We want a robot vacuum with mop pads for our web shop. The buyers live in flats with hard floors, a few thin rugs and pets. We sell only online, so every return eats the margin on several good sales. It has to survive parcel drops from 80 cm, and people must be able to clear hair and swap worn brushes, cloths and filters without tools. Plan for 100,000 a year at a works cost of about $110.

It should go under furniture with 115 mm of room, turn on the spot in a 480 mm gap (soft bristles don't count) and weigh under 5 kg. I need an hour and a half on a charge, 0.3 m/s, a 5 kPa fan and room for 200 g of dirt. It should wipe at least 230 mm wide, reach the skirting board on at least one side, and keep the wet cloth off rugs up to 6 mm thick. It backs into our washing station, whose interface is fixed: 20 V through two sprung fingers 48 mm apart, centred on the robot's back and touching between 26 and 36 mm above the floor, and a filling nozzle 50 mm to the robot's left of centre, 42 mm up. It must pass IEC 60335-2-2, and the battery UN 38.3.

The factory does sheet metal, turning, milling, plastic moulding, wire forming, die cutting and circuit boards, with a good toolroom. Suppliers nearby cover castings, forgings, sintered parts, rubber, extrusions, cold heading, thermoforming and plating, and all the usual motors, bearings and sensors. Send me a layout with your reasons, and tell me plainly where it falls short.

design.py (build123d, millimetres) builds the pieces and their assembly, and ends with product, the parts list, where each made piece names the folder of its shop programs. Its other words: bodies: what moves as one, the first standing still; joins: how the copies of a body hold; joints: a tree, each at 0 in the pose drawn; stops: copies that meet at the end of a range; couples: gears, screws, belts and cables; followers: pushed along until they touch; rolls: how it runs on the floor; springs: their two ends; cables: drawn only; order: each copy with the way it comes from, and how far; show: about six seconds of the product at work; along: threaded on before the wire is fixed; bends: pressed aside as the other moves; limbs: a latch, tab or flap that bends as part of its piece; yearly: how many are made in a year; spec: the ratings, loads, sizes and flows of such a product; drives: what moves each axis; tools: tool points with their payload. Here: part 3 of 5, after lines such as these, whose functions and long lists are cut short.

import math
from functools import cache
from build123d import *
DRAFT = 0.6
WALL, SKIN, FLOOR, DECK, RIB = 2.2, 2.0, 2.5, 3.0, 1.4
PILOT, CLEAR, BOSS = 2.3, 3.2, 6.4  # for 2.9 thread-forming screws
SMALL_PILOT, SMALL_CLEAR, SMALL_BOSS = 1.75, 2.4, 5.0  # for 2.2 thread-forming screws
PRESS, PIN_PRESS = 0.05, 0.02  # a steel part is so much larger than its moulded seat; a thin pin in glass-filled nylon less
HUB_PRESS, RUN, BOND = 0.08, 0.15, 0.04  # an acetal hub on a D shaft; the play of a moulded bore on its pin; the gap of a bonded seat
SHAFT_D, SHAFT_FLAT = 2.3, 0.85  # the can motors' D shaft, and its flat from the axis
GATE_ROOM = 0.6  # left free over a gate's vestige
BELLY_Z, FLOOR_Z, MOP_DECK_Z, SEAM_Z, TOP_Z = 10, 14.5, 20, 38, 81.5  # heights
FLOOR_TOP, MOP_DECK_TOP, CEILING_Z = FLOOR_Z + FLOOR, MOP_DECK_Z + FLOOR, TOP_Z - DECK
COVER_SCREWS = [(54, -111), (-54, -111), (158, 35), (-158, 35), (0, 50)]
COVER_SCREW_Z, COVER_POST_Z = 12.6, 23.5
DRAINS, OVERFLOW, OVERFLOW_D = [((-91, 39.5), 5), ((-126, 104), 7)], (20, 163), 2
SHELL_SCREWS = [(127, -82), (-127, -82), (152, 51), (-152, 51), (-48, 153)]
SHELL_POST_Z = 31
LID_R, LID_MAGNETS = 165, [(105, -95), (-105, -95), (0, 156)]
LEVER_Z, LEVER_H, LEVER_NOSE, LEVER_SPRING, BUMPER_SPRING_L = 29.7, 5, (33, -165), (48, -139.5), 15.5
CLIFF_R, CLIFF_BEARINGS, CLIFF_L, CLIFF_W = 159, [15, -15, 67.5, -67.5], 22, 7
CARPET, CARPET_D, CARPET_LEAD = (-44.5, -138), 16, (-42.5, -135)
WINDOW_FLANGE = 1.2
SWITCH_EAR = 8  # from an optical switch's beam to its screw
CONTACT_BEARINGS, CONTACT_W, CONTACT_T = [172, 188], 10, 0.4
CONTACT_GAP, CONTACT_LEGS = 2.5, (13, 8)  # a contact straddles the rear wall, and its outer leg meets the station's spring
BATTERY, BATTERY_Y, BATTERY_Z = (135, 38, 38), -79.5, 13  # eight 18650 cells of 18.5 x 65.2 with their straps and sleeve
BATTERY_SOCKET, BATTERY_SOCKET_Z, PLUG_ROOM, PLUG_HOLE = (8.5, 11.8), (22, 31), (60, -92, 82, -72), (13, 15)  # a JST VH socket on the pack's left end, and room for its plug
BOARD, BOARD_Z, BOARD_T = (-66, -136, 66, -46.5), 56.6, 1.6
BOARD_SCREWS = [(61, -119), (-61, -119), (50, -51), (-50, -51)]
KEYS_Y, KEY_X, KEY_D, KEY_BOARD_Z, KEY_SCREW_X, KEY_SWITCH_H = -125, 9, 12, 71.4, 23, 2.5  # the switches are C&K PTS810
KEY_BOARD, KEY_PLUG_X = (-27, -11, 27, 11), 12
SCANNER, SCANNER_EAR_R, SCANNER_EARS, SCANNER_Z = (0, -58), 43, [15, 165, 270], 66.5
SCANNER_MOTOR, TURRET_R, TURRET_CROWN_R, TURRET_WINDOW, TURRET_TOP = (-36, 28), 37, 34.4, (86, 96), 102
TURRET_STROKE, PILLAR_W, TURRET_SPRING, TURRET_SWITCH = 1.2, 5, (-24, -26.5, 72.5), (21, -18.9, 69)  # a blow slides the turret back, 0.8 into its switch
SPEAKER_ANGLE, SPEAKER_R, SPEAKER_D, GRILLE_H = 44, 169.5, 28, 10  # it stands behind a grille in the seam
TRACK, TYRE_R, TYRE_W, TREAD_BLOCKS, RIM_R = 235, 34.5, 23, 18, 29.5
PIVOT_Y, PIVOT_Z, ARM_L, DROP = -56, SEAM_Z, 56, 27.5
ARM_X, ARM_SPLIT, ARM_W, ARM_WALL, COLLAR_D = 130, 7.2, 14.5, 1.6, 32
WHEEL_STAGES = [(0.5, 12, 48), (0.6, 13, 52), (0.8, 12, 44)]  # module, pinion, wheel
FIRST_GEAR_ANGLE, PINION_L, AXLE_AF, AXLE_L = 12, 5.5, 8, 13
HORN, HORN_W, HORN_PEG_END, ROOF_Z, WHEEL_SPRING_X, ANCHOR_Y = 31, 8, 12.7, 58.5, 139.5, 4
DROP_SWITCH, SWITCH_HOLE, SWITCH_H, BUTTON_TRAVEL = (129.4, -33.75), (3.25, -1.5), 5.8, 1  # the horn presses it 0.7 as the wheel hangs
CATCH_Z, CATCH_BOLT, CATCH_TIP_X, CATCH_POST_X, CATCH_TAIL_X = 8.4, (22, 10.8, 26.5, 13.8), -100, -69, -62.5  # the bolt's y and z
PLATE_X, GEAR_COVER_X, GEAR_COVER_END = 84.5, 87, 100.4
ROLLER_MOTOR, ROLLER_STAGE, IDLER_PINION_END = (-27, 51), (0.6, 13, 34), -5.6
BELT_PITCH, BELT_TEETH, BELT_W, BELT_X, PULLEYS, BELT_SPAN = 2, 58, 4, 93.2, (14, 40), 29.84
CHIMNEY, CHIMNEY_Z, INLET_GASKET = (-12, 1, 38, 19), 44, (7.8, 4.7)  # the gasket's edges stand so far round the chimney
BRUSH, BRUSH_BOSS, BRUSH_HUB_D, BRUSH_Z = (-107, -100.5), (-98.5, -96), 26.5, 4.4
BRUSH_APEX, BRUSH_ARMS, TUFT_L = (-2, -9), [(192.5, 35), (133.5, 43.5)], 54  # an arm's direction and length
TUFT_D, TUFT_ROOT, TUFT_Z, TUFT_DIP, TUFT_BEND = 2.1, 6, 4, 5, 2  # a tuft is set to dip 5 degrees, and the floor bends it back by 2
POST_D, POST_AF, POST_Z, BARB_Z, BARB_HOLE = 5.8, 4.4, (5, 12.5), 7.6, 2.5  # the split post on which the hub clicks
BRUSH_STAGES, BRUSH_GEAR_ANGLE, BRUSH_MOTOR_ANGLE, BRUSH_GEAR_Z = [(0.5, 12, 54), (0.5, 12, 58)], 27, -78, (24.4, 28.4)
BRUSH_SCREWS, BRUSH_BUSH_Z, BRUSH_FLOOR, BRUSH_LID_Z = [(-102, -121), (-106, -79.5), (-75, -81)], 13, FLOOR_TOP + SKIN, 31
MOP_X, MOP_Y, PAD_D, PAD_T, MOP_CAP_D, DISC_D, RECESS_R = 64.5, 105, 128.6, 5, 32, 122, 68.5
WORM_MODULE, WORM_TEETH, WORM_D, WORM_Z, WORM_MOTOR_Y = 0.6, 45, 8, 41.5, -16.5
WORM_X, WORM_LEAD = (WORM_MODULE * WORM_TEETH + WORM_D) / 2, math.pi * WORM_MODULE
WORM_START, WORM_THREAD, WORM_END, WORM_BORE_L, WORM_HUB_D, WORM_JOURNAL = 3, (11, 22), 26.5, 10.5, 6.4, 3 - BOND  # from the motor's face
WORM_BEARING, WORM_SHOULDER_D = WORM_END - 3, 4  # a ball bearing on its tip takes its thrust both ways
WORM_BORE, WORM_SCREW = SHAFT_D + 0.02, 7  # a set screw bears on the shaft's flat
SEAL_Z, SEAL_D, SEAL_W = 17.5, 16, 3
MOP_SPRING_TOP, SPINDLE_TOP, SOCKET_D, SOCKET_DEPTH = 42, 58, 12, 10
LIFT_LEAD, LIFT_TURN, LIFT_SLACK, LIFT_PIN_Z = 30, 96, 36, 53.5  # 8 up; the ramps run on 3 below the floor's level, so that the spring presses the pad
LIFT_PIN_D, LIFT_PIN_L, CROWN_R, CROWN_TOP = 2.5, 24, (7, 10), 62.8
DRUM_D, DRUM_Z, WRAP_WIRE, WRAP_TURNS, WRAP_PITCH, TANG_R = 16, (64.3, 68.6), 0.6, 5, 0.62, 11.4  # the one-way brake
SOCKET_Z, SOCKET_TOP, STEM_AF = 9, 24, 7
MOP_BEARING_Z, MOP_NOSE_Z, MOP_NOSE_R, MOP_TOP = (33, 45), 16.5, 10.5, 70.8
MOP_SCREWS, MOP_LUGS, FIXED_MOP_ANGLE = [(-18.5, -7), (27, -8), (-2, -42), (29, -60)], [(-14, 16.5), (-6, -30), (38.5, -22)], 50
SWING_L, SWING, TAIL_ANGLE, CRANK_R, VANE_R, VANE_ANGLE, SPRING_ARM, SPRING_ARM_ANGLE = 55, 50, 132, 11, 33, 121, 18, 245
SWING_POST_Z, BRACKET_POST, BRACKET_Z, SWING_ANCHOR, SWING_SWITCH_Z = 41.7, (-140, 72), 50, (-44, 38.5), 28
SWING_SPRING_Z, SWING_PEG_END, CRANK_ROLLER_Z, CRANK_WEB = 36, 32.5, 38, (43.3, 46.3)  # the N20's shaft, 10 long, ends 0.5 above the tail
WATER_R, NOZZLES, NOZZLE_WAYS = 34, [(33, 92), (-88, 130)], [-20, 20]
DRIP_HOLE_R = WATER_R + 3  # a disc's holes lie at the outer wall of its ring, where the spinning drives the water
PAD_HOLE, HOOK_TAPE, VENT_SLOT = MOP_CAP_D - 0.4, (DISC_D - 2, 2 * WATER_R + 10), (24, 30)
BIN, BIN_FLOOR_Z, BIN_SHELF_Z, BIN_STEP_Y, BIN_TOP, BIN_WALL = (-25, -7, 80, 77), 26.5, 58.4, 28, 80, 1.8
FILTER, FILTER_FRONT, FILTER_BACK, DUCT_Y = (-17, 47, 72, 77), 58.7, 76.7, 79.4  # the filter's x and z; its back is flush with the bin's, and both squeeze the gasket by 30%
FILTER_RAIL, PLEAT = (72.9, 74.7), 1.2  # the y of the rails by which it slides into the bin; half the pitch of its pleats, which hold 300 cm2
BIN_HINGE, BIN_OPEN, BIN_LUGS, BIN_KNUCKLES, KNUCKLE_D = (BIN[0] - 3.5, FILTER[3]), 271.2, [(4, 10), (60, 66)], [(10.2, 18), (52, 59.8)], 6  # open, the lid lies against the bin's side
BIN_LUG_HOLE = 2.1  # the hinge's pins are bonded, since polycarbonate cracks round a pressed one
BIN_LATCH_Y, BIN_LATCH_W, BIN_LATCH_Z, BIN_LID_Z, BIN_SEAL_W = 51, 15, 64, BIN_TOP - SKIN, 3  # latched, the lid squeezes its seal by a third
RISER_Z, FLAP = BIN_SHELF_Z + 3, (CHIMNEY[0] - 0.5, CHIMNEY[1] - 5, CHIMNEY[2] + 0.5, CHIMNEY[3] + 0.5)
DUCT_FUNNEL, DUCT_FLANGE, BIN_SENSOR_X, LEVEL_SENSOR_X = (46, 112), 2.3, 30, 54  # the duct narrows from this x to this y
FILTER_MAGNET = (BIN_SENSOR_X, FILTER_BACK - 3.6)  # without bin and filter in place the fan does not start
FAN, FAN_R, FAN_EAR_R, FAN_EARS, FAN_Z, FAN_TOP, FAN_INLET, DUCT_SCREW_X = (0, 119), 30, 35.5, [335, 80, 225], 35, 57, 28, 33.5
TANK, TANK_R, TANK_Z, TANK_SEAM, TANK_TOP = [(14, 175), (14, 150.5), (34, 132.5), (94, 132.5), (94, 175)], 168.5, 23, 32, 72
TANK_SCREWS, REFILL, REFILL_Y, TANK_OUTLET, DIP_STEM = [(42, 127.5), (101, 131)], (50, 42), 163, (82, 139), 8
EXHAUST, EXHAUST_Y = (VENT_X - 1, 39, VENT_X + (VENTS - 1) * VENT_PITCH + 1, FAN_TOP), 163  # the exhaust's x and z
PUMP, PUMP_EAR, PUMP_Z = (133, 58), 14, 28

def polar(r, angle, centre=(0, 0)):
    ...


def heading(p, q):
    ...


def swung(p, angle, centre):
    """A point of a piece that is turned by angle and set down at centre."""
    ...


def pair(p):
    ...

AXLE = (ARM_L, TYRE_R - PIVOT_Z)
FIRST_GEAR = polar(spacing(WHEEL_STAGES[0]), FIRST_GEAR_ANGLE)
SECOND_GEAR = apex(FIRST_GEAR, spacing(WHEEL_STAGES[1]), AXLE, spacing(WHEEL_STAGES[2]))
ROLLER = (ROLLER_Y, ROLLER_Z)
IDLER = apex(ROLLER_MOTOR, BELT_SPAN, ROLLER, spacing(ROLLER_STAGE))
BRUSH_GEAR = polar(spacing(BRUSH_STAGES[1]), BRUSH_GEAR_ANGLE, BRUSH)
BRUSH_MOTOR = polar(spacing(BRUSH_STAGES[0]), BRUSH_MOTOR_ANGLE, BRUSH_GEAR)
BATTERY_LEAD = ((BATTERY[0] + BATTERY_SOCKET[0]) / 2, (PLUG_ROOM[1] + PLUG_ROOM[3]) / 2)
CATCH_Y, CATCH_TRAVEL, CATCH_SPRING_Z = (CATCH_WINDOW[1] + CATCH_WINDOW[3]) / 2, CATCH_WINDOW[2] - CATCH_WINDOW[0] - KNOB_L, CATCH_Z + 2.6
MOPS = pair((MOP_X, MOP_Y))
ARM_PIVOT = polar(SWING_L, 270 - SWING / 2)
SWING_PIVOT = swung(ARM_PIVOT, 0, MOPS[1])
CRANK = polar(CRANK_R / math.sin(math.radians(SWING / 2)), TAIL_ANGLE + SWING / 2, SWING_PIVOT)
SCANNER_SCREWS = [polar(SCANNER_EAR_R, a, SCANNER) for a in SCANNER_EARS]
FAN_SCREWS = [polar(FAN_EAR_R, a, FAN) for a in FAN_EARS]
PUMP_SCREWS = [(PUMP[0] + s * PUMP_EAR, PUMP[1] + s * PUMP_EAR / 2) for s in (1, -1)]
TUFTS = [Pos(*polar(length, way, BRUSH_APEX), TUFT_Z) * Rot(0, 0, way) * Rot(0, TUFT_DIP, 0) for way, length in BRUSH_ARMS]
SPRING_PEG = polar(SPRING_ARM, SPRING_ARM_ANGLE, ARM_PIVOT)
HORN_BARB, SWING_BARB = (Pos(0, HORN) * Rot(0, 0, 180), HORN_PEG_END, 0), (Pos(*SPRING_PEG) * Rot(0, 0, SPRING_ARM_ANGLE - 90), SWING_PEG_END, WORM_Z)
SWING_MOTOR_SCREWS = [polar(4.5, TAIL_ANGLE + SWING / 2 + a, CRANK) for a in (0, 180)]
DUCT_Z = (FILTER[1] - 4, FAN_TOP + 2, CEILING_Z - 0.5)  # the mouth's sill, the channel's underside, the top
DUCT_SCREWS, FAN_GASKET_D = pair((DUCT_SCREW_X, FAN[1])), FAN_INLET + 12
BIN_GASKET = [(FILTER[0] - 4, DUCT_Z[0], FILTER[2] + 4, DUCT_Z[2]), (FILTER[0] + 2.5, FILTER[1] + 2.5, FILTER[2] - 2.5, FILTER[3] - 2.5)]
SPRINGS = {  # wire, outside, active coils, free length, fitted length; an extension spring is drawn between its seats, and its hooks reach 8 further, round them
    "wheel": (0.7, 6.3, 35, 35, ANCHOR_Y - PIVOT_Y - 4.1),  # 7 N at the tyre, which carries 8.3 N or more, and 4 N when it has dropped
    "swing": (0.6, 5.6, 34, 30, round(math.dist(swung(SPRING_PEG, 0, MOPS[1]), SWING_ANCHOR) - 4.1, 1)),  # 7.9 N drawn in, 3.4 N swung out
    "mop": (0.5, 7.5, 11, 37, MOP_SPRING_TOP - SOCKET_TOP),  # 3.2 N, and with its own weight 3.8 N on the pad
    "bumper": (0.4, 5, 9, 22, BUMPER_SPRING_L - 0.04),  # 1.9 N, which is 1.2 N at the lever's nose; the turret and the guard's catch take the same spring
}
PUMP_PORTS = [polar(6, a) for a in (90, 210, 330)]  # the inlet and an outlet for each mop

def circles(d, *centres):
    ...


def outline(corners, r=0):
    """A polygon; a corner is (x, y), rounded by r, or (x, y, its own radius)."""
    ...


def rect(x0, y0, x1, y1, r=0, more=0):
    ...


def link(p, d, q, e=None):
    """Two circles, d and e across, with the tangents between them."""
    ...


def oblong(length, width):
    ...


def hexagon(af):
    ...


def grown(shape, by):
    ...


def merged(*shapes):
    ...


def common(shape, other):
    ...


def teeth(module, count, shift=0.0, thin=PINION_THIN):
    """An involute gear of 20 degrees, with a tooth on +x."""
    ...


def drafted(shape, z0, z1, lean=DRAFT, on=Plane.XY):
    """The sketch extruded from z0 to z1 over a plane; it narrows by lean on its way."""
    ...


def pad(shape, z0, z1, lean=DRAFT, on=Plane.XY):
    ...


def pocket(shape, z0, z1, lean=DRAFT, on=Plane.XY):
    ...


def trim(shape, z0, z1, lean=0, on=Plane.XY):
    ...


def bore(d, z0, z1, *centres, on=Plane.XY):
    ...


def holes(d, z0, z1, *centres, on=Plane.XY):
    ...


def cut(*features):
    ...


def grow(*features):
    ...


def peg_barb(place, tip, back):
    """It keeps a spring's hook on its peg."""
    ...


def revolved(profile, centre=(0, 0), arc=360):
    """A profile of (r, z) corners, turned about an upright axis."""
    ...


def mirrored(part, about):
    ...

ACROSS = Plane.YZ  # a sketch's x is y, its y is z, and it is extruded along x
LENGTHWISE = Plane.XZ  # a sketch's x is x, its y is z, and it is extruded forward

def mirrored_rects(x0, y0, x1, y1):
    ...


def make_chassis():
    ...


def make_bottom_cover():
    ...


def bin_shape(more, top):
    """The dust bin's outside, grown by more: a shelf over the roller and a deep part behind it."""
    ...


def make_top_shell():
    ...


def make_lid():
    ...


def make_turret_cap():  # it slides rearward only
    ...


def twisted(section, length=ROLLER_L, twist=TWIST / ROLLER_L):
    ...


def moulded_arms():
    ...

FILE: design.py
@cache
def make_brush_arms():  # soft, so that they fold away from a chair's leg
    with BuildPart() as arms:
        add(moulded_arms())
        cut([place * holes(TUFT_D + 0.1, -TUFT_ROOT, 1, on=ACROSS)[0] for place in TUFTS])
    return arms.part


@cache
def make_tuft():
    strands = [-1, -0.5, 0, 0.5, 1]
    fan = [(0, -2.1)] + [p for k, s in enumerate(strands) for p in [(TUFT_L, 3.2 * s - 0.68), (TUFT_L, 3.2 * s + 0.68), (10, 2 * s + 0.5)][: 3 if k < 4 else 2]] + [(0, 2.1)]
    with BuildPart() as tuft:
        pad(outline([(x + 0.1, y) for x, y in fan]), -1.1, 1.1, 0, Plane.XY.rotated((0, -TUFT_BEND, 0)))
        add(holes(TUFT_D, 0.5 - TUFT_ROOT, 0.6, on=ACROSS))
    return tuft.part


# ======== Mops
def along_worm(d, y0, y1):
    return holes(d, -y0, -y1, (WORM_X, WORM_Z), on=LENGTHWISE)


def motor_cradle(d, y0, y1, way):
    """Half a cylinder round the motor, above or below the split, with drafted ends."""
    with BuildPart() as p:
        add(along_worm(d, y0 - 1, y1 + 1))
        trim(rect(-10, y0, 45, y1), WORM_Z, WORM_Z + way * 20, DRAFT)
    return [p.part]


def mop_flange():
    lugs = [link(p, 6.6, q) for p, q in zip(MOP_SCREWS, [(-12, -4.5), (20, -8), (5, -42), (29, -53)])]
    return merged(circles(34), rect(1.2, WORM_MOTOR_Y - 40.2, 33.8, WORM_MOTOR_Y + 2.2), rect(10, -16, 25, 12.2, 2), *lugs)


def mop_half(way, column, room, more=None):
    """One half of a mop's gearbox: flange, column, motor cradle and worm trough."""
    back = WORM_MOTOR_Y - 38
    pad(mop_flange() + more if more else mop_flange(), WORM_Z, WORM_Z + way * FLOOR, 0)
    grow([revolved(column)], motor_cradle(32, back - SKIN, WORM_MOTOR_Y + SKIN, way), motor_cradle(14.4, WORM_MOTOR_Y, 12, way))
    cut([revolved(room)], motor_cradle(27.7, back - 0.2, WORM_MOTOR_Y + 0.1, way), motor_cradle(10.6, WORM_MOTOR_Y + SKIN, 6, way))
    bearing = WORM_MOTOR_Y + WORM_BEARING
    cut(along_worm(10.1, WORM_MOTOR_Y - 1, WORM_MOTOR_Y + 3), along_worm(5.6, 5, bearing + 3.6), along_worm(7.02, bearing, bearing + 3.02), along_worm(22, back - 3, back + 1))
    # a window bares the can and its vent, in whose end a key holds it from turning
    key = WORM_MOTOR_Y - VENT_SLOT[1] + 0.2
    pocket(rect(WORM_X - 7, key + 2, WORM_X + 7, WORM_MOTOR_Y - 6, 2), WORM_Z + way * 17, WORM_Z + way * 8)
    pad(rect(WORM_X - 1, key, WORM_X + 1, key + 1.8), WORM_Z + way * 14.5, WORM_Z + way * 12.5, 0)


def mop_case_body(more):
    low, r, sill, brow = MOP_BEARING_Z[0] - 1.2, MOP_NOSE_R, SEAL_Z, SEAL_Z + SEAL_W
    column = [(0, MOP_NOSE_Z), (r - 0.18, MOP_NOSE_Z), (r, low - 2.5), (12.6, low - 2), (12.7, 36.3), (16.7, 36.5), (16.8, WORM_Z), (0, WORM_Z)]
    room = [(0, MOP_NOSE_Z), (SOCKET_D / 2 + 0.3, MOP_NOSE_Z), (SOCKET_D / 2 + 0.3, sill), (SEAL_D / 2, sill), (SEAL_D / 2, brow), (8.3, brow), (8.4, low),
            (10.5 - PRESS / 2, low), (10.5 - PRESS / 2, low + 6.2), (10.8, 38.4), (14.75, 38.4), (14.8, WORM_Z), (0, WORM_Z)]
    mop_half(-1, column, room, more)
    pad(circles(5.2, *MOP_SCREWS), WORM_Z - FLOOR, WORM_Z - 8)
    bore(SMALL_PILOT, WORM_Z - 8, WORM_Z, *MOP_SCREWS)


@cache
def make_mop_case():
    with BuildPart() as case:
        mop_case_body(merged(*[link(p, 7, q) for p, q in zip(MOP_LUGS, [(-9, 10.5), (4, -30), (31, -22)])]))
        bore(CLEAR, WORM_Z - FLOOR, WORM_Z, *MOP_LUGS)
    return case.part


@cache
def make_swing_case():  # the right mop's case, with its arm, a tail for the crank and a lever for the spring
    tail, vane = Pos(*ARM_PIVOT) * Rot(0, 0, TAIL_ANGLE), Pos(*ARM_PIVOT) * Rot(0, 0, VANE_ANGLE)
    with BuildPart() as case:
        mop_case_body(merged(link(ARM_PIVOT, 13.6, (-6, -13), 15), link(ARM_PIVOT, 8, SPRING_PEG, 6), link(ARM_PIVOT, 8, (3, -50))))
        grow(drafted(circles(13, ARM_PIVOT), WORM_Z, MOP_DECK_TOP + 0.05),
             drafted(tail * rect(0, -6.5, 40, -3.5), WORM_Z, WORM_Z - 5),
             drafted(link(ARM_PIVOT, 2, (-6.5, -14)), WORM_Z - FLOOR, WORM_Z - 5, 0),
             drafted(circles(4, SPRING_PEG), WORM_Z - FLOOR, SWING_PEG_END),
             drafted(vane * rect(VANE_R - 0.7, -2.6, VANE_R + 0.7, 2.6), WORM_Z, SWING_SWITCH_Z + 3))
        peg_barb(*SWING_BARB)
        pocket(circles(8 + RUN, ARM_PIVOT), MOP_DECK_TOP, WORM_Z)
    return case.part


@cache
def make_seal_sleeve():  # guides the spindle's head and shuts the lip seal in, and is held down by the lower bearing
    foot, top, r = SEAL_Z + SEAL_W, MOP_BEARING_Z[0], SOCKET_D / 2 + RUN / 2
    with BuildPart() as sleeve:
        add(revolved([(r + 0.4, foot), (8.2, foot), (8.3, top - 1.1), (10.35, top - 1.1), (10.35, top), (9.2, top), (9.2, top - 0.3), (r + 0.3, top - 0.3), (r, foot + 3.4), (r, foot + 0.4)]))
        pocket(rect(10.35 - GATE_ROOM, -5, 11, 5), top - 1.1, top, 0)  # a flat for the gate
    return sleeve.part


@cache
def make_mop_lid():
    (_, outside, width), ceiling = BEARINGS[6704], MOP_TOP - SKIN
    seat, r, wall = MOP_BEARING_Z[1] + width, (outside - PRESS) / 2, LIFT_PIN_L / 2 + 0.5
    column = [(0, WORM_Z), (16.8, WORM_Z), (16.7, 46.6), (r + 2.15, 46.8), (r + 2.05, seat + 2), (wall + 2, seat + 2.3), (wall + 1.8, MOP_TOP, 2), (0, MOP_TOP)]
    room = [(0, WORM_Z), (14.8, WORM_Z), (14.75, 44.6), (r + 0.3, 44.6), (r + 0.02, seat - width), (r - 0.02, seat), (wall, seat), (wall - 0.2, ceiling), (0, ceiling)]
    with BuildPart() as lid:
        mop_half(1, column, room)
        pad(merged(*[rect(DRUM_D / 2 + 1.3, s * 0.5, wall + 0.3, s * 2.1) for s in (1, -1)]), ceiling, DRUM_Z[0] + 0.2)  # a fork for the wrap spring's tang
        bore(SMALL_CLEAR, WORM_Z, WORM_Z + FLOOR, *MOP_SCREWS)
    return lid.part


def worm_gap(r):
    """Half the gap between two turns of the worm, at a radius."""
    return WORM_LEAD / 4 + 0.035 + (r - WORM_D / 2) * math.tan(math.radians(20))


@cache
def make_worm():  # one start, right-handed
    tip, root, (first, last) = WORM_D / 2 + WORM_MODULE, WORM_D / 2 - 1.25 * WORM_MODULE, WORM_THREAD
    groove = LENGTHWISE.location * outline([(r, side * worm_gap(r)) for r, side in ((root, -1), (tip + 0.2, -1), (tip + 0.2, 1), (root, 1))])
    with BuildPart() as worm:
        add(revolved([(0, WORM_START), (WORM_HUB_D / 2, WORM_START), (WORM_HUB_D / 2, first), (tip, first), (tip, last), (WORM_SHOULDER_D / 2, last), (WORM_SHOULDER_D / 2, WORM_BEARING),
                      (WORM_JOURNAL / 2, WORM_BEARING), (WORM_JOURNAL / 2, WORM_END), (0, WORM_END)]))
        turn = Solid.sweep(groove.faces()[0], Wire([Edge.make_helix(WORM_LEAD, WORM_LEAD, WORM_D / 2)]), is_frenet=True)
        for k in range(-4, 4):
            cut([Pos(0, 0, -WORM_MOTOR_Y + k * WORM_LEAD) * turn])
        cut(holes(WORM_BORE, WORM_START, WORM_START + WORM_BORE_L), holes(2, -WORM_HUB_D, 0, (0, WORM_SCREW), on=LENGTHWISE))
    return worm.part


@cache
def mop_wheel_blank(side):
    """A worm wheel whose crown has two lifting ramps. They drive both ends of the pin, so far out that the spindle still slides under its torque."""
    if side < 0:
        return mirrored(mop_wheel_blank(1), Plane.XZ)
    (low, high), (inner, outer), top, pin_r = MOP_BEARING_Z, CROWN_R, CROWN_TOP, LIFT_PIN_D / 2
    tip, seat, rise = WORM_MODULE * (WORM_TEETH / 2 + 1), high + BEARINGS[6704][2], LIFT_LEAD / 360
    first, last, under = 4 - LIFT_SLACK, LIFT_TURN + 3, pin_r * math.hypot(1, LIFT_LEAD / (2 * math.pi * inner)) + 0.01
    with BuildPart() as wheel:
        add(revolved([(4.65, low), (5.7, low), (6.01, low + 0.4), (6.01, low + 5), (6.9, low + 5), (7, WORM_Z - 0.3), (tip - 3.1, WORM_Z - 0.3), (tip - 3, WORM_Z - 2.5), (tip, WORM_Z - 2.5), (tip, WORM_Z + 2.5),
                      (outer + 1, WORM_Z + 2.5), (outer + 1, high), (outer + 0.02, high), (outer + 0.02, high + 2.9), (outer - 0.05, seat), (outer - 0.3, top), (inner + 0.3, top), (inner, WORM_Z + 2.5),
                      (4.9, WORM_Z + 2.5), (4.8, seat), (3 + RUN / 2, seat), (3 + RUN / 2, MOP_SPRING_TOP), (4.5, MOP_SPRING_TOP)]))
        ramp = Solid.sweep((LENGTHWISE.location * rect(inner - 1, 0, outer + 1, 15)).faces()[0], Wire([Edge.make_helix(LIFT_LEAD, rise * (last - first), outer)]), is_frenet=True)
        cut([Pos(0, 0, LIFT_PIN_Z - under + rise * first) * Rot(0, 0, first + half) * ramp for half in (0, 180)])
        for a in (-LIFT_SLACK, LIFT_TURN):  # the faces that drive the pin at both ends of the ramps
            pocket(Rot(0, 0, a) * rect(-outer, -pin_r, outer, pin_r, more=0.02), LIFT_PIN_Z - pin_r - 0.02 + rise * a, top, -DRAFT)
    return wheel.part


def mop_wheel(side):
    """On either side the teeth are right-handed, at the worm's lead angle."""
    twist = math.degrees(WORM_MODULE / WORM_D / (WORM_MODULE * WORM_TEETH / 2))
    gaps = twisted(circles(WORM_MODULE * (WORM_TEETH + 4)) - teeth(WORM_MODULE, WORM_TEETH), 6, twist)
    with BuildPart() as wheel:
        add(mop_wheel_blank(side))
        cut([Pos(0, 0, WORM_Z - 3) * Rot(0, 0, -3 * twist) * gaps])
    return wheel.part


@cache
def make_left_mop_wheel():
    return mop_wheel(1)


@cache
def make_right_mop_wheel():
    return mop_wheel(-1)


@cache
def make_lift_sleeve():  # it lies on the crown, and the pin's ends slide in its slots
    (step, top), r, foot = DRUM_Z, CROWN_R[1], MOP_BEARING_Z[1] + BEARINGS[6704][2] + 0.4
    with BuildPart() as sleeve:
        add(revolved([(r + 0.15, foot), (LIFT_PIN_L / 2, foot), (LIFT_PIN_L / 2 - 0.15, step), (DRUM_D / 2, step), (DRUM_D / 2, top - 0.4), (DRUM_D / 2 - 0.4, top), (DRUM_D / 2 - 1.7, top), (DRUM_D / 2 - 1.6, CROWN_TOP), (r, CROWN_TOP)]))
        pocket(rect(-LIFT_PIN_L, -LIFT_PIN_D / 2, LIFT_PIN_L, LIFT_PIN_D / 2, more=0.1), CROWN_TOP, foot, -DRAFT)
    return sleeve.part


@cache
def make_wrap_spring():  # wound 0.3 smaller than the drum: it slips at 3 N mm while the pad mops, and holds 0.3 N m the other way
    height = WRAP_TURNS * WRAP_PITCH + WRAP_WIRE
    with BuildPart() as spring:
        pad(circles(DRUM_D + 2 * WRAP_WIRE) - circles(DRUM_D), -height / 2, height / 2, 0)
        grow(holes(WRAP_WIRE - 0.02, DRUM_D / 2 + 0.2, TANG_R, (0, (height - WRAP_WIRE) / 2), on=ACROSS))
    return spring.part


@cache
def make_mop_spindle():
    with BuildPart() as spindle:
        add(revolved([(0, SOCKET_Z), (SOCKET_D / 2 - 0.4, SOCKET_Z), (SOCKET_D / 2, SOCKET_Z + 0.4), (SOCKET_D / 2, SOCKET_TOP - 0.4), (SOCKET_D / 2 - 0.4, SOCKET_TOP), (3, SOCKET_TOP), (3, SPINDLE_TOP - 0.4), (2.6, SPINDLE_TOP), (0, SPINDLE_TOP)]))
        pocket(hexagon(STEM_AF + 0.1), SOCKET_Z, SOCKET_Z + SOCKET_DEPTH, 0)
        bore(LIFT_PIN_D, -4, 4, (0, LIFT_PIN_Z), on=ACROSS)
    return spindle.part


@cache
def make_mop_disc():
    under, cap, tip = PAD_T + 1, MOP_CAP_D / 2, SOCKET_Z + SOCKET_DEPTH
    with BuildPart() as disc:
        add(revolved([(0, 1.5), (cap - 0.05, 1.5, 1.5), (cap + 0.05, under), (DISC_D / 2, under), (DISC_D / 2 - 0.1, under + 3), (DISC_D / 2 - 1.7, under + 3), (DISC_D / 2 - 1.8, under + SKIN), (cap - 2, under + SKIN),
                      (cap - 2.1, 3.5), (4.3, 3.5), (4.2, SOCKET_Z - 0.3), (0, SOCKET_Z - 0.3)]))
        # hexagonal stem with the magnet's pocket, ribs, and the ring that catches the water
        grow(drafted(hexagon(STEM_AF - 0.05), SOCKET_Z - 0.3, tip),
             drafted(merged(*[circles(2 * r + 1.3) - circles(2 * r - 1.3) for r in (WATER_R - 6, WATER_R + 6)]), under + SKIN, under + 4, 0),
             drafted(merged(*[Rot(0, 0, a) * rect(4, -0.6, cap - 1.5, 0.6) for a in range(0, 360, 60)]), 3.5, under + SKIN))
        cut(holes(4.1, tip - 3, tip), drafted(circles(3), tip - 3, 3.5), holes(4, under, under + SKIN, *[polar(DRIP_HOLE_R, a) for a in range(0, 360, 45)]))
    return disc.part


@cache
def make_mop_pad():
    with BuildPart() as cloth:
        pad(circles(PAD_D) - circles(PAD_HOLE), 0, PAD_T, 0)
    return cloth.part


@cache
def make_hook_tape():
    with BuildPart() as tape:
        pad(circles(HOOK_TAPE[0]) - circles(HOOK_TAPE[1]), 0, 1, 0)
    return tape.part


@cache
def make_swing_bracket():
    feet = [SWING_PIVOT, BRACKET_POST]
    with BuildPart() as bracket:
        pad(link(SWING_PIVOT, 11, CRANK, 17) + link(CRANK, 16.8, BRACKET_POST, 11), BRACKET_Z, BRACKET_Z + SKIN, 0)
        pad(circles(10, *feet), BRACKET_Z, SWING_POST_Z)
        cut(drafted(circles(6.6, *feet), BRACKET_Z + SKIN, SWING_POST_Z + SKIN), holes(CLEAR, SWING_POST_Z, BRACKET_Z, *feet), holes(4.2, BRACKET_Z, BRACKET_Z + SKIN, CRANK), holes(1.8, BRACKET_Z, BRACKET_Z + SKIN, *SWING_MOTOR_SCREWS),
            holes(3.5, BRACKET_Z, BRACKET_Z + 0.6, *SWING_MOTOR_SCREWS))
    return bracket.part


@cache
def make_crank():
    with BuildPart() as crank:
        pad(link((0, 0), 8, (CRANK_R, 0), 6), *CRANK_WEB, 0)
        pad(circles(7), CRANK_WEB[1], BRACKET_Z - 1.5, 0)
        add(revolved([(0, CRANK_ROLLER_Z), (1.3, CRANK_ROLLER_Z), (1.5 - BOND / 2, CRANK_ROLLER_Z + 0.3), (1.5 - BOND / 2, CRANK_ROLLER_Z + 3), (2, CRANK_ROLLER_Z + 3), (2, CRANK_WEB[0]), (0, CRANK_WEB[0])], (CRANK_R, 0)))
        pocket(circles(3 + BOND) - rect(-2, 1 + BOND / 2, 2, 2), CRANK_WEB[0], BRACKET_Z, 0)  # for the N20's D shaft
    return crank.part


def filter_seat():
    x0, z0, x1, top = FILTER
    return drafted(rect(x0 - 0.1, FILTER_RAIL[0], x1 + 0.1, 80), top, z0, 0.5)


def along_hinge(shape, spans):
    return [solid for y0, y1 in spans for solid in drafted(Pos(*BIN_HINGE) * shape, -y0, -y1, 0, LENGTHWISE)]


@cache
def make_dust_bin():
    (x0, z0, x1, top), rail, side = FILTER, FILTER_RAIL[0] - 0.3, BIN[2]
    inlet = rect(*CHIMNEY, 4, -1)
    groove = [(0.35, rail - 1.6), (3.4, rail - 1.6), (3.4, 76), (1.8, 76), (1.8, rail), (0.35, rail)]
    with BuildPart() as tub:
        add(bin_shape(0, top))
        cut([bin_shape(-BIN_WALL, top + 1)])
        # the flap's seat round the inlet, and the grooves and ribs that hold the filter
        grow(drafted(rect(*FLAP, 2, 0.1) + rect(FLAP[0], BIN[1] + 1, FLAP[2], FLAP[1] + 3, more=0.1), BIN_SHELF_Z + BIN_WALL, RISER_Z, 0),
             drafted(merged(*[outline([(x + s * u, y) for u, y in groove]) for x, s in ((x0, -1), (x1, 1))]), top, BIN_FLOOR_Z + BIN_WALL, -0.5),
             drafted(merged(*[rect(x - 0.7, 66, x + 0.7, 76) for x in (x0 + 15, x1 - 15)]), z0, BIN_FLOOR_Z + BIN_WALL, -DRAFT))
        add(bin_shape(0, top), mode=Mode.INTERSECT)
        # the hinge's lugs, and the nose over which the latch snaps
        nose = outline([(side - 1, BIN_LATCH_Z), (side + 1.6, BIN_LATCH_Z), (side + 1.6, BIN_LATCH_Z + 0.6), (side - 1, BIN_LATCH_Z + 5)])
        grow(along_hinge(circles(KNUCKLE_D) + rect(0, -KNUCKLE_D / 2, 4.5, 0), BIN_LUGS), drafted(nose, -BIN_LATCH_Y - 3.8, -BIN_LATCH_Y + 3.8, 0, LENGTHWISE))
        cut(drafted(inlet, BIN_SHELF_Z, RISER_Z, 0), filter_seat(), along_hinge(circles(BIN_LUG_HOLE), BIN_LUGS))
    return tub.part


@cache
def make_bin_lid():
    wells, side, under = merged(*[rect(x - 8, 28, x + 8, 54, 5) for x in (6, 49)]), BIN[2], BIN_LID_Z
    tab = [(side - 1, BIN_TOP), (side + 2, BIN_TOP, 1.5), (side + 2.2, BIN_LATCH_Z - 3), (side + 4.2, BIN_LATCH_Z - 5.8), (side + 2.9, BIN_LATCH_Z - 6.7), (side + 0.45, BIN_LATCH_Z - 3.4), (side + 0.25, under), (side - 1, under)]
    with BuildPart() as lid:
        pad(rect(*BIN, 5, -0.06), under, BIN_TOP, 0)
        pad(rect(*BIN, 2, -BIN_SEAL_W - 0.2) - rect(*BIN, 1, -BIN_SEAL_W - 1.7) - rect(BIN[0], FILTER_FRONT - 1, BIN[2], BIN[3]), under, under - 3, 0)
        pad(merged(*[grown(f, BIN_WALL) for f in wells.faces()]), under, BIN_TOP - 14)
        pocket(wells, BIN_TOP, BIN_TOP - 14 + BIN_WALL)  # to pinch the bin out by
        grow(along_hinge(circles(KNUCKLE_D) + rect(0, under - BIN_HINGE[1], 4.5, KNUCKLE_D / 2), BIN_KNUCKLES),
             drafted(outline(tab), -BIN_LATCH_Y - BIN_LATCH_W / 2, -BIN_LATCH_Y + BIN_LATCH_W / 2, 0, LENGTHWISE))
        cut(along_hinge(circles(2 + RUN), BIN_KNUCKLES), drafted(rect(BIN_LATCH_Y - 4, BIN_LATCH_Z - 0.03, BIN_LATCH_Y + 4, BIN_LATCH_Z + 4), side, side + 3, 0, ACROSS))
    return lid.part


@cache
def make_lid_seal():
    with BuildPart() as seal:
        pad(rect(*BIN, 5, -0.1) - rect(*BIN, 2, -0.1 - BIN_SEAL_W), 0, 1.5, 0)
    return seal.part


@cache
def make_inlet_flap():  # the air lifts it; it falls shut when the fan stops, and keeps the dust in
    with BuildPart() as flap:
        pad(rect(*FLAP, 2), 0, 0.5, 0)
    return flap.part


def duct_room():
    with BuildPart() as channel:
        pad(rect(FILTER[0] + SKIN + 0.2, DUCT_Z[1] + 1.8, DUCT_FUNNEL[0] - 3, FILTER[3] - SKIN - 0.2, 1), -DUCT_Y - 6.5, -FAN[1] - 18.5, DRAFT, LENGTHWISE)
        pocket(outline([(DUCT_FUNNEL[0] - 2.5, DUCT_Y + 7.9), (19.6, DUCT_FUNNEL[1] - 1), (19.2, 145), (60, 145), (60, DUCT_Y + 7.9)]), DUCT_Z[1], FILTER[3], 0)
    with BuildPart() as room:
        pad(rect(*FILTER, 1, -SKIN), 1 - DUCT_Y, -DUCT_Y - 6.5, DRAFT, LENGTHWISE)
        add(channel.part)
    return room.part


@cache
def make_fan_duct():
    sill, under, top = DUCT_Z
    (x0, z0, x1, z1), (wide, narrow), back = FILTER, DUCT_FUNNEL, FAN[1] + 20.8
    flange, mouth = rect(x0 - 4, DUCT_Y, x1 + 4, DUCT_Y + DUCT_FLANGE), rect(x0 - 0.2, DUCT_Y + 1, x1 + 0.2, DUCT_Y + 8.5)
    channel = outline([(x0 - 0.2, DUCT_Y + 8.5), (wide, DUCT_Y + 8.5), (21.8, narrow), (21.8, back, 2), (x0 - 0.2, back, 2)])
    with BuildPart() as duct:
        grow(drafted(flange, under, top), drafted(flange, under, sill))  # it backs the gasket all across, so that no air passes the filter by
        grow(drafted(mouth + channel, under, z1), drafted(mouth, under, z0))
        pad(link(DUCT_SCREWS[0], 7, DUCT_SCREWS[1]), under, under + SKIN, 0)
        cut([duct_room()], holes(FAN_INLET - 2, under, under + 4, FAN), holes(SMALL_CLEAR, under, under + SKIN, *DUCT_SCREWS))
    return duct.part


@cache
def make_bin_gasket():
    outer, inner = [rect(*corners, 1) for corners in BIN_GASKET]
    with BuildPart() as gasket:
        pad(outer - inner, 0, 4, 0)
    return gasket.part


@cache
def make_fan_gasket():
    with BuildPart() as gasket:
        pad(circles(FAN_GASKET_D) - circles(FAN_INLET), 0, 3, 0)
    return gasket.part


@cache
def make_exhaust_foam():
    with BuildPart() as foam:
        pad(rect(*EXHAUST, 1), 0, 5, 0)
    return foam.part


def tank_plan(inset=0.0):
    return common(grown(outline(TANK, 5), -inset) if inset else outline(TANK, 5), circles(2 * (TANK_R - inset)))


@cache
def make_tank_base():
    with BuildPart() as base:
        pad(tank_plan(), TANK_SEAM, TANK_Z)
        pad(merged(*[link(p, 7, q) for p, q in zip(TANK_SCREWS, [(42, 134.5), (91, 136)])]), TANK_SEAM - SKIN, TANK_SEAM, 0)
        cut(drafted(tank_plan(WALL), TANK_SEAM, TANK_Z + SKIN), drafted(tank_plan(1.05), TANK_SEAM, TANK_SEAM - 1.5, 0), holes(CLEAR, TANK_SEAM - SKIN, TANK_SEAM, *TANK_SCREWS))
        pad(link(OVERFLOW, 5, (OVERFLOW[0] - 3, OVERFLOW[1] + 1.5)), TANK_Z + SKIN, TANK_Z + 5, 0)
        bore(OVERFLOW_D + BOND, TANK_Z, TANK_Z + 5, OVERFLOW)
    return base.part


@cache
def make_tank():
    with BuildPart() as tank:
        pad(tank_plan(), TANK_SEAM, TANK_TOP)
        pad(tank_plan(1.15), TANK_SEAM, TANK_SEAM - 1.5, 0)  # tongue of the welded seam
        pad(circles(10, REFILL), -156, -REFILL_Y, DRAFT, LENGTHWISE)
        pocket(tank_plan(WALL), TANK_SEAM - 1.5, TANK_TOP - SKIN)
        cut(holes(6, -154, -REFILL_Y, REFILL, on=LENGTHWISE), holes(3, TANK_TOP - SKIN, TANK_TOP, TANK_OUTLET))  # refill valve, elbow of the dip hose
    return tank.part


def bare_board(corners, screws, d):
    with BuildPart() as board:
        pad(rect(*corners, 2), 0, BOARD_T, 0)
        bore(d, 0, BOARD_T, *screws)
    return board.part


@cache
def make_main_board():
    return bare_board(BOARD, BOARD_SCREWS, 3.2)


@cache
def make_key_board():
    return bare_board(KEY_BOARD, pair((KEY_SCREW_X, 0)), 2.4)


@cache
def make_contact():
    half, t, (outer, inner) = CONTACT_GAP / 2, CONTACT_T, CONTACT_LEGS
    with BuildPart() as contact:
        pad(outline([(-half - t, -outer), (-half, -outer), (-half, -t, t), (half, -t, t), (half, -inner), (half + t, -inner), (half + t, 0, 2 * t), (-half - t, 0, 2 * t)]), -CONTACT_W / 2, CONTACT_W / 2, 0, ACROSS)
        bore(1.5, -half, -half - t, (0, 2.2 - inner), on=LENGTHWISE)  # for its lead
    return contact.part


@cache
def make_spring(kind):
    wire, outer, _, _, fitted = SPRINGS[kind]
    with BuildPart() as spring:
        pad(circles(outer) - circles(outer - 2 * wire), 0, fitted, 0)
    return spring.part


def make_wheel_spring():
    return make_spring("wheel")


def make_swing_spring():
    return make_spring("swing")


def make_mop_spring():
    return make_spring("mop")


def make_bumper_spring():
    return make_spring("bumper")


# ======== Standard parts and bought units
@cache
def pan_screw(d, length, tapping=True):
    head, high = {1.6: (3.2, 1.3), 2: (3.8 if tapping else 4, 1.6), 2.2: (4.2, 1.8), 2.5: (5, 2.1), 2.9: (5.5, 2.4)}[d]
    point = [(0.1 * d, -length), (d / 2, 0.8 * d - length)] if tapping else [(0.38 * d, -length), (d / 2, 0.12 * d - length)]
    with BuildPart() as screw:
        add(revolved([(0, -length), *point, (d / 2, 0), (head / 2, 0), (head / 2, high / 2), (head / 3, high), (0, high)]))
        pocket(rect(-0.5 * d, -0.12 * d, 0.5 * d, 0.12 * d) + rect(-0.12 * d, -0.5 * d, 0.12 * d, 0.5 * d), 0.4 * high, high, 0)
    return screw.part


@cache
def pin(d, length):
    with BuildPart() as p:
        Cylinder(d / 2, length, align=(Align.CENTER, Align.CENTER, Align.MIN))
        chamfer(p.edges().filter_by(GeomType.CIRCLE), 0.2)
    return p.part


@cache
def ring(inside, outside, length):
    with BuildPart() as p:
        pad(circles(outside) - circles(inside), 0, length, 0)
    return p.part


BEARINGS = {683: (3, 7, 3), 688: (8, 16, 5), 6704: (20, 27, 4), 6800: (10, 19, 5), 6801: (12, 21, 5)}


def inner_ring(size):
    d, outside, width = BEARINGS[size]
    return ring(d, d + 0.32 * (outside - d), width)


def outer_ring(size):
    d, outside, width = BEARINGS[size]
    return ring(d + 0.32 * (outside - d) + 0.06, outside, width)

@cache
def can_motor(d, length, boss, boss_h, screw_r, thread, encoder=False):
    """A brushed motor: its face is z = 0, and its terminals or encoder board lie behind it."""
    with BuildPart() as motor:
        add(revolved([(0, boss_h), (boss / 2, boss_h), (boss / 2, 0), (d / 2, 0, 0.9), (d / 2, -0.85 * length), (d / 2 - 0.5, -0.85 * length), (d / 2 - 0.5, -length), (boss / 2, -length), (boss / 2, -length - 2), (0, -length - 2)]))
        pad(merged(*[rect(s * 0.33 * d - 0.2, -1.4, s * 0.33 * d + 0.2, 1.4) for s in (1, -1)]), -length, -length - 4, 0)
        if encoder:
            grow(holes(24, -length - 2, -length - 3.2), holes(11, -length - 3.2, -length - 6.5), drafted(rect(6.5, -5, 10.5, 5), -length - 3.2, -length - 7.5, 0))
        cut(holes(2.34, -3, boss_h), holes(thread, -3.5, 0, *pair((screw_r, 0))))
        if length > VENT_SLOT[1]:
            pocket(mirrored_rects(d / 2 - 1.5, -1.05, d, 1.05), -VENT_SLOT[0], -VENT_SLOT[1], 0)
    return motor.part


def motor_385(encoder=False):
    return can_motor(27.7, 37.8, 10, 2, 8, 2.5, encoder)


@cache
def motor_shaft(length, flat_from):
    r = SHAFT_D / 2
    with BuildPart() as shaft:
        add(revolved([(0, -2.9), (r, -2.9), (r, length - 0.2), (r - 0.2, length), (0, length)]))
        pocket(rect(-2, SHAFT_FLAT, 2, 2), flat_from, length, 0)
    return shaft.part


@cache
def make_swing_motor():
    with BuildPart() as motor:
        grow(drafted(rect(-6, -5, 6, 5), 0, -9, 0), drafted(common(circles(12), rect(-6, -5, 6, 5)), -9, -24, 0), holes(4, 0, 0.8), drafted(mirrored_rects(3.8, -0.7, 4.2, 0.7), -24, -25.5, 0))
        cut(holes(3.04, -3, 0.8), holes(1.6, -2, 0, *pair((4.5, 0))))
    return motor.part


@cache
def make_swing_shaft():
    with BuildPart() as shaft:
        pad(circles(3), -2.9, 10, 0)
        pocket(rect(-2, -2, 2, -1), 2, 10, 0)
    return shaft.part


@cache
def make_lip_seal():
    r = SOCKET_D / 2
    with BuildPart() as seal:
        add(revolved([(r - 0.05, 0.5), (r + 0.4, 0.3), (r + 0.9, SEAL_W - 1), (SEAL_D / 2 - 0.8, SEAL_W - 1), (SEAL_D / 2 - 0.8, 0), (SEAL_D / 2, 0), (SEAL_D / 2, SEAL_W), (r + 0.5, SEAL_W)]))
    return seal.part


@cache
def make_lift_pin():
    r, half = LIFT_PIN_D / 2, LIFT_PIN_L / 2
    side = [(r + 0.02, 2.6), (r, 3), (r, half - 0.3), (r - 0.3, half), (0, half)]
    with BuildPart() as p:
        add(revolved([*side, *[(u, -z) for u, z in side[::-1]]]))
    return p.part


@cache
def make_set_screw():
    with BuildPart() as screw:
        add(revolved([(0, 0), (1, 0), (1, -2.26), (0.76, -2.5), (0, -2.5)]))
        pocket(hexagon(0.9), 0, -1, 0)
    return screw.part


@cache
def make_brush_bush():
    with BuildPart() as bush:
        add(revolved([(3, 0), (4.5, 0), (4.5, 5), (5.5, 5), (5.5, 6), (3, 6)]))
    return bush.part


PULLEY_R = [n * BELT_PITCH / (2 * math.pi) for n in PULLEYS]
BELT_LEAN = math.asin((PULLEY_R[0] - PULLEY_R[1]) / BELT_SPAN)
BELT_RUN = BELT_SPAN * math.cos(BELT_LEAN)


def on_belt(s, h):
    """The point s along the belt, clockwise from where it leaves the motor's pulley, and h outside its pitch line."""
    (r1, r2), a, wrap = PULLEY_R, BELT_LEAN, PULLEY_R[1] * (math.pi - 2 * BELT_LEAN)
    if s < BELT_RUN:
        return (r1 + h) * math.sin(a) + s * math.cos(a), (r1 + h) * math.cos(a) - s * math.sin(a)
    if (s := s - BELT_RUN) < wrap:
        return polar(r2 + h, 90 - math.degrees(a + s / r2), (BELT_SPAN, 0))
    if (s := s - wrap) < BELT_RUN:
        return BELT_SPAN + (r2 + h) * math.sin(a) - s * math.cos(a), -(r2 + h) * math.cos(a) - s * math.sin(a)
    return polar(r1 + h, math.degrees(a - (s - BELT_RUN) / r1) - 90)


@cache
def make_belt():
    tooth = [(-0.68, -0.25), (-0.2, -0.95), (0.2, -0.95), (0.68, -0.25)]
    inside = [on_belt((k + 0.5) * BELT_PITCH + u, h) for k in range(BELT_TEETH) for u, h in tooth]
    with BuildPart() as belt:
        pad(link((0, 0), 2 * PULLEY_R[0] + 0.75, (BELT_SPAN, 0), 2 * PULLEY_R[1] + 0.75) - outline(inside), 0, BELT_W, 0)
    return belt.part


@cache
def make_battery():
    length, width, height = BATTERY
    with BuildPart() as pack:
        pad(rect(-width / 2, 0, width / 2, height, 9.5), -length / 2, length / 2, 0, ACROSS)
        pad(rect(length / 2, -BATTERY_SOCKET[1] / 2, length / 2 + BATTERY_SOCKET[0], BATTERY_SOCKET[1] / 2).moved(Pos(0, BATTERY_LEAD[1] - BATTERY_Y)), *[z - BATTERY_Z for z in BATTERY_SOCKET_Z], 0)
    return pack.part


@cache
def make_scanner_base():
    with BuildPart() as base:
        ears = [link((0, 0), 14, polar(SCANNER_EAR_R, a), 8) for a in SCANNER_EARS]
        grow(drafted(merged(circles(66), link((0, 0), 30, SCANNER_MOTOR, 22), *ears), SCANNER_Z, SCANNER_Z + SKIN, 0), holes(64, SCANNER_Z - 0.5, SCANNER_Z + 8), holes(24.4, SCANNER_Z - 14, SCANNER_Z, SCANNER_MOTOR))
        cut(holes(CLEAR, SCANNER_Z, SCANNER_Z + SKIN, *[polar(SCANNER_EAR_R, a) for a in SCANNER_EARS]), holes(25.05, SCANNER_Z + 1, SCANNER_Z + 8))
    return base.part


@cache
def make_scanner_head():
    with BuildPart() as head:
        add(revolved([(0, SCANNER_Z + 1.05), (12.5, SCANNER_Z + 1.05), (12.5, SCANNER_Z + 8.5), (30, SCANNER_Z + 8.5), (30, 97.5, 2), (0, 97.5)]))
        cut(holes(8, 22, 31, (-12, 91), on=LENGTHWISE), holes(5.5, 22, 31, (13, 91), on=LENGTHWISE))  # line sensor and laser
    return head.part


@cache
def make_blower():
    x0, z0, x1, z1 = EXHAUST
    local = lambda p: (p[0] - FAN[0], p[1] - FAN[1])
    with BuildPart() as blower:
        grow(holes(2 * FAN_R, FAN_Z, FAN_TOP), holes(34, FAN_Z - 10.5, FAN_Z), drafted(outline([(-FAN_R, 0), (x1, 0), (x1, EXHAUST_Y - FAN[1]), (x0, EXHAUST_Y - FAN[1])]), z0, z1, 0),
             drafted(merged(*[link((0, 0), 12, local(p), 7) for p in FAN_SCREWS]), FAN_Z, FAN_Z + SKIN, 0), drafted(merged(*[link((0.85 * p[0], 0), 5.4, local(p)) for p in DUCT_SCREWS]), FAN_TOP - 7, FAN_TOP + 2, 0))
        cut(holes(2 * FAN_R - 4, FAN_Z + 3, FAN_TOP - 2), holes(FAN_INLET, FAN_TOP - 2, FAN_TOP), holes(4.04, FAN_Z - 6, FAN_Z + 3),
            drafted(outline([(2 - FAN_R, 0), (x1 - 2, 0), (x1 - 2, 50), (x0 + 2, 50)]), z0 + 2, z1 - 2, 0),
            holes(CLEAR, FAN_Z, FAN_Z + SKIN, *map(local, FAN_SCREWS)), holes(SMALL_PILOT, FAN_TOP - 7, FAN_TOP + 2, *map(local, DUCT_SCREWS)))
    return blower.part


@cache
def make_impeller():
    with BuildPart() as impeller:
        grow(holes(4, FAN_Z - 5.95, FAN_Z + 9), holes(47, FAN_Z + 4, FAN_Z + 5.5), [Pos(0, 0, FAN_TOP - 4) * ring(FAN_INLET, 47, 1.2)],
             drafted(merged(*[link(polar(9, a), 1, polar(22.5, a + 55)) for a in range(0, 360, 40)]), FAN_Z + 5.5, FAN_TOP - 4, 0))
    return impeller.part


@cache
def make_filter():
    x0, z0, x1, z1 = FILTER
    face = lambda more: outline([(x0 + 0.35 - more, z0), (x1 - 0.35 + more, z0), (x1 - 0.1 + more, z1), (x0 + 0.1 - more, z1)]) - rect(*FILTER, more=-2.5)
    pleats = [(x0 + 1.9 + PLEAT * k, FILTER_FRONT + 0.2 if k % 2 else FILTER_BACK - 3.2) for k in range(round((x1 - x0 - 3.8) / PLEAT) + 1)]
    with BuildPart() as cartridge:
        grow(drafted(face(0), -FILTER_FRONT, -FILTER_BACK, 0, LENGTHWISE), drafted(face(1.5), -FILTER_RAIL[0], -FILTER_RAIL[1], 0, LENGTHWISE))
        pad(outline(pleats + [(x, y + 3) for x, y in pleats[::-1]]), z0 + 2, z1 - 2, 0)
        bore(6 - HUB_PRESS, z0, z0 + 2, FILTER_MAGNET)
    return cartridge.part


@cache
def make_pump():
    ears = [(p[0] - PUMP[0], p[1] - PUMP[1]) for p in PUMP_SCREWS]
    with BuildPart() as pump:
        grow(holes(15.5, 19, 40), holes(21, 40, 56), drafted(link(ears[0], 7, ears[1]) + circles(18), PUMP_Z, PUMP_Z + SKIN, 0), holes(3, 56, 61, *PUMP_PORTS))
        cut(holes(CLEAR, PUMP_Z, PUMP_Z + SKIN, *ears), holes(1.5, 54, 61, *PUMP_PORTS))
    return pump.part


@cache
def make_elbow(stem):
    with BuildPart() as elbow:
        grow(holes(2.92, -stem, 0), holes(5, 0, 5), holes(3, 0, 8, (0, 2.7), on=ACROSS))
        cut(holes(1.2, -stem, 3.3), holes(1.2, 0, 8, (0, 2.7), on=ACROSS))
    return elbow.part


@cache
def make_refill_valve():
    with BuildPart() as valve:
        add(revolved([(1.5, 1), (4.5, 1), (4.5, 0), (3.15, 0), (3.15, -5.9), (3.6, -5.9), (3, -7), (0.8, -12), (0.1, -12), (1.5, -7)]))
    return valve.part


@cache
def make_cliff_sensor():
    with BuildPart() as sensor:
        pad(oblong(CLIFF_L + 2, CLIFF_W + 2), 0, 4 - WINDOW_FLANGE, 0)
        bore(4, 0, 1, *pair((4, 0)))
    return sensor.part


@cache
def make_carpet_sensor():
    with BuildPart() as sensor:
        grow(holes(CARPET_D + 2, FLOOR_Z, 23), holes(CARPET_D - 0.3, BELLY_Z + 1.5, FLOOR_Z))
    return sensor.part


@cache
def make_wall_sensor():
    with BuildPart() as sensor:
        pad(rect(-10.6, -2.3, 10.6, 4) - mirrored_rects(9.1, -1.45, 11, 1.3), -4, 4, 0)
        bore(4, 1.5, 2.3, *pair((4, 0)), on=LENGTHWISE)
    return sensor.part


@cache
def make_optical_switch():
    with BuildPart() as switch:
        grow(drafted(rect(-5, -3, 5, 3) + link((0, 0), 5, (0, SWITCH_EAR)), 0, SKIN, 0), drafted(mirrored_rects(1.6, -3, 5, 3), SKIN, 8, 0))
        bore(SMALL_CLEAR, 0, SKIN, (0, SWITCH_EAR))
    return switch.part


@cache
def make_hall_sensor():
    with BuildPart() as sensor:
        grow(drafted(rect(-5, -5, 5, 5, 1), 0, 1, 0), drafted(rect(-4, 0, 4, 4), 1, 3.5, 0))
    return sensor.part


@cache
def make_level_sensor():
    with BuildPart() as sensor:
        grow(drafted(rect(-5, 0, 5, 36, 1), 0, 1, 0), drafted(rect(-4, 28, 4, 35), 1, 3.5, 0))
    return sensor.part


@cache
def make_drop_switch():
    with BuildPart() as switch:
        grow(drafted(rect(-6.4, -3.25, 6.4, 3.25), 0, SWITCH_H, 0), drafted(merged(*[rect(x - 0.45, -6.7, x + 0.45, -3.25) for x in (-5.08, 0, 5.08)]), 2.7, 3.1, 0))
        cut(holes(2.1, 0, SWITCH_H, *pair(SWITCH_HOLE)), drafted(rect(1.35, 0.5, 2.65, 3.25), 1.45, 4.35, 0))
    return switch.part


@cache
def make_drop_button():
    with BuildPart() as button:
        pad(rect(1.4, 0.55 + BUTTON_TRAVEL, 2.6, 4.7), 1.5, 4.3, 0)
    return button.part


@cache
def make_speaker():
    with BuildPart() as speaker:
        add(revolved([(0, 1.2), (12.5, 0.4), (12.5, 0), (SPEAKER_D / 2, 0), (SPEAKER_D / 2, 2.5), (8, 3.2), (8, 5), (0, 5)]))
    return speaker.part


# ======== Places
SIDES = (1, -1)
FLIP = Rot(180, 0, 0)


def meshed(p, phase, q, stage):
    """The angle of the wheel at q whose teeth mesh with those of the pinion at p."""
    way = heading(p, q)
    return way + 180 - (180 - (way - phase) * stage[1]) / stage[2]


def across(x, at=(0, 0), turn=0):
    return Plane((x, *at), x_dir=(0, 1, 0), z_dir=(1, 0, 0)).location * Rot(0, 0, turn)


def arm_frame(side):
    return across(side * ARM_X, (PIVOT_Y, PIVOT_Z))


def on_arm(side, at=(0, 0), z=0, turn=0):
    return arm_frame(side) * Pos(*at, side * z) * Rot(90 - 90 * side, 0, 0) * Rot(0, 0, side * turn)


def toward(p, way):
    return Plane(p, z_dir=way).location


def down(points, z):
    return [Pos(*p, z) for p in points]


def up(points, z):
    return [Pos(*p, z) * FLIP for p in points]


FIRST_PHASE = meshed((0, 0), 0, FIRST_GEAR, WHEEL_STAGES[0])
SECOND_PHASE = meshed(FIRST_GEAR, FIRST_PHASE, SECOND_GEAR, WHEEL_STAGES[1])
AXLE_PHASE = meshed(SECOND_GEAR, SECOND_PHASE, AXLE, WHEEL_STAGES[2])
BELT_WAY = heading(ROLLER_MOTOR, IDLER)
PULLEY_PHASE = BELT_WAY + 90 + math.degrees(BELT_PITCH / 2 / PULLEY_R[0] - BELT_LEAN)
IDLER_PHASE = BELT_WAY + 90 - math.degrees(BELT_LEAN + (BELT_PITCH / 2 - BELT_RUN) / PULLEY_R[1])
ROLLER_PHASE, BLADE_PHASE = meshed(IDLER, IDLER_PHASE, ROLLER, ROLLER_STAGE), -18
BRUSH_GEAR_PHASE = meshed(BRUSH_MOTOR, 0, BRUSH_GEAR, BRUSH_STAGES[0])
BRUSH_PHASE = meshed(BRUSH_GEAR, BRUSH_GEAR_PHASE, BRUSH, BRUSH_STAGES[1])
BARB_DRILL = Rot(0, 0, BRUSH_PHASE + 90) * Pos(BRUSH_HUB_D / 2, 0, BARB_Z)
MOP_FRAMES = [Pos(*MOPS[0]) * Rot(0, 0, FIXED_MOP_ANGLE), Pos(*MOPS[1])]
WORM_FRAMES = [m * Plane((WORM_X, WORM_MOTOR_Y, WORM_Z), x_dir=(-1, 0, 0), z_dir=(0, 1, 0)).location for m in MOP_FRAMES]
ELBOWS = [Pos(*p, MOP_DECK_TOP) * Rot(0, 0, a) for p, a in zip(NOZZLES, NOZZLE_WAYS)] + [Pos(*TANK_OUTLET, TANK_TOP) * Rot(0, 0, -45)]
WHEEL_MOTORS = [on_arm(s, turn=FIRST_GEAR_ANGLE + 90) for s in SIDES]
MOTORS = [across(PLATE_X, ROLLER_MOTOR, BELT_WAY + 90)] + [w * Rot(0, 0, 90) for w in WORM_FRAMES]
BRUSH_MOTOR_FRAME = Pos(*BRUSH_MOTOR, BRUSH_LID_Z + SKIN) * Rot(0, 0, BRUSH_MOTOR_ANGLE + 90) * FLIP
SWING_MOTOR_FRAME = Pos(*CRANK, BRACKET_Z + SKIN) * Rot(0, 0, TAIL_ANGLE + SWING / 2) * FLIP
DROP_SWITCHES = [Pos(s * DROP_SWITCH[0], DROP_SWITCH[1], ROOF_Z + SKIN + SWITCH_H / 2) * FLIP * Rot(0, 90 - 90 * s, 0) * Pos(0, 0, -SWITCH_H / 2) for s in SIDES]
TURRET_SWITCH_FRAME = Pos(*TURRET_SWITCH) * Rot(0, 0, 180)
LEVEL_SENSOR = Pos(LEVEL_SENSOR_X, TANK[2][1], TANK_SEAM) * Rot(90 - DRAFT, 0, 0) * Pos(0, 1, 0)
FLANGE_BACK = DUCT_Y + DUCT_FLANGE - (DUCT_Z[1] - FILTER[1]) * math.tan(math.radians(DRAFT))
BIN_SENSOR_FRAME = Pos(BIN_SENSOR_X, FLANGE_BACK, FILTER[1]) * Rot(-90 - DRAFT, 0, 0) * Pos(0, 5) * Rot(0, 0, 90)  # upright on the duct's flange, behind the filter's magnet
WHEEL_MIDDLE = TRACK / 2 - ARM_X
PEG = swung(SPRING_PEG, 0, MOPS[1])
SPRING_ENDS = {
    "wheel": [((s * WHEEL_SPRING_X, PIVOT_Y + 2, PIVOT_Z + HORN), (s * WHEEL_SPRING_X, PIVOT_Y + 2 + SPRINGS["wheel"][4], PIVOT_Z + HORN)) for s in SIDES],
    "swing": [tuple((*polar(r, heading(PEG, SWING_ANCHOR), PEG), SWING_SPRING_Z) for r in (1.97, 1.97 + SPRINGS["swing"][4]))],
    "mop": [((*m, SOCKET_TOP), (*m, MOP_SPRING_TOP)) for m in MOPS],
    "bumper": [((x, y, z), (x, y + SPRINGS["bumper"][4], z)) for x, y, z in [*pair((*LEVER_SPRING, LEVER_Z)), TURRET_SPRING]]
              + [tuple((CATCH_TAIL_X + u, CATCH_Y, CATCH_SPRING_Z) for u in (0, SPRINGS["bumper"][4]))],
}


def spring_places(kind):
    return [toward(p, Vector(q) - Vector(p)) for p, q in SPRING_ENDS[kind]]


if __name__ == "__main__":
    screw, small_screw, short_screw = pan_screw(2.9, 9.5), pan_screw(2.2, 9.5), pan_screw(2.2, 6.5)
    assembly = Compound(children=[
        Pos() * make_chassis(),  # Chassis-1
        Pos() * make_bottom_cover(),  # Bottom cover-1
        *[p * screw for p in up(COVER_SCREWS, COVER_SCREW_Z)],  # Cover screw
        Pos() * make_top_shell(),  # Top shell-1
        *[p * screw for p in down(SHELL_SCREWS, SHELL_POST_Z + SKIN)],  # Shell screw
        Pos(0, 0, TOP_Z) * make_lid(),  # Lid-1
        *[p * pin(6, 2) for p in down(LID_MAGNETS, TOP_Z - 2.3) + down(LID_MAGNETS, TOP_Z - 4.5)],  # Lid magnet
        Pos(*SCANNER) * make_turret_cap(),  # Turret cap-1
        Pos(*SCANNER) * make_scanner_base(),  # Scanner base-1
        Pos(*SCANNER) * make_scanner_head(),  # Scanner head-1
        *[p * pan_screw(2.9, 11) for p in up(SCANNER_SCREWS, SCANNER_Z)],  # Scanner screw
        TURRET_SWITCH_FRAME * make_drop_switch(),  # Turret switch-1
        TURRET_SWITCH_FRAME * make_drop_button(),  # Turret switch button-1
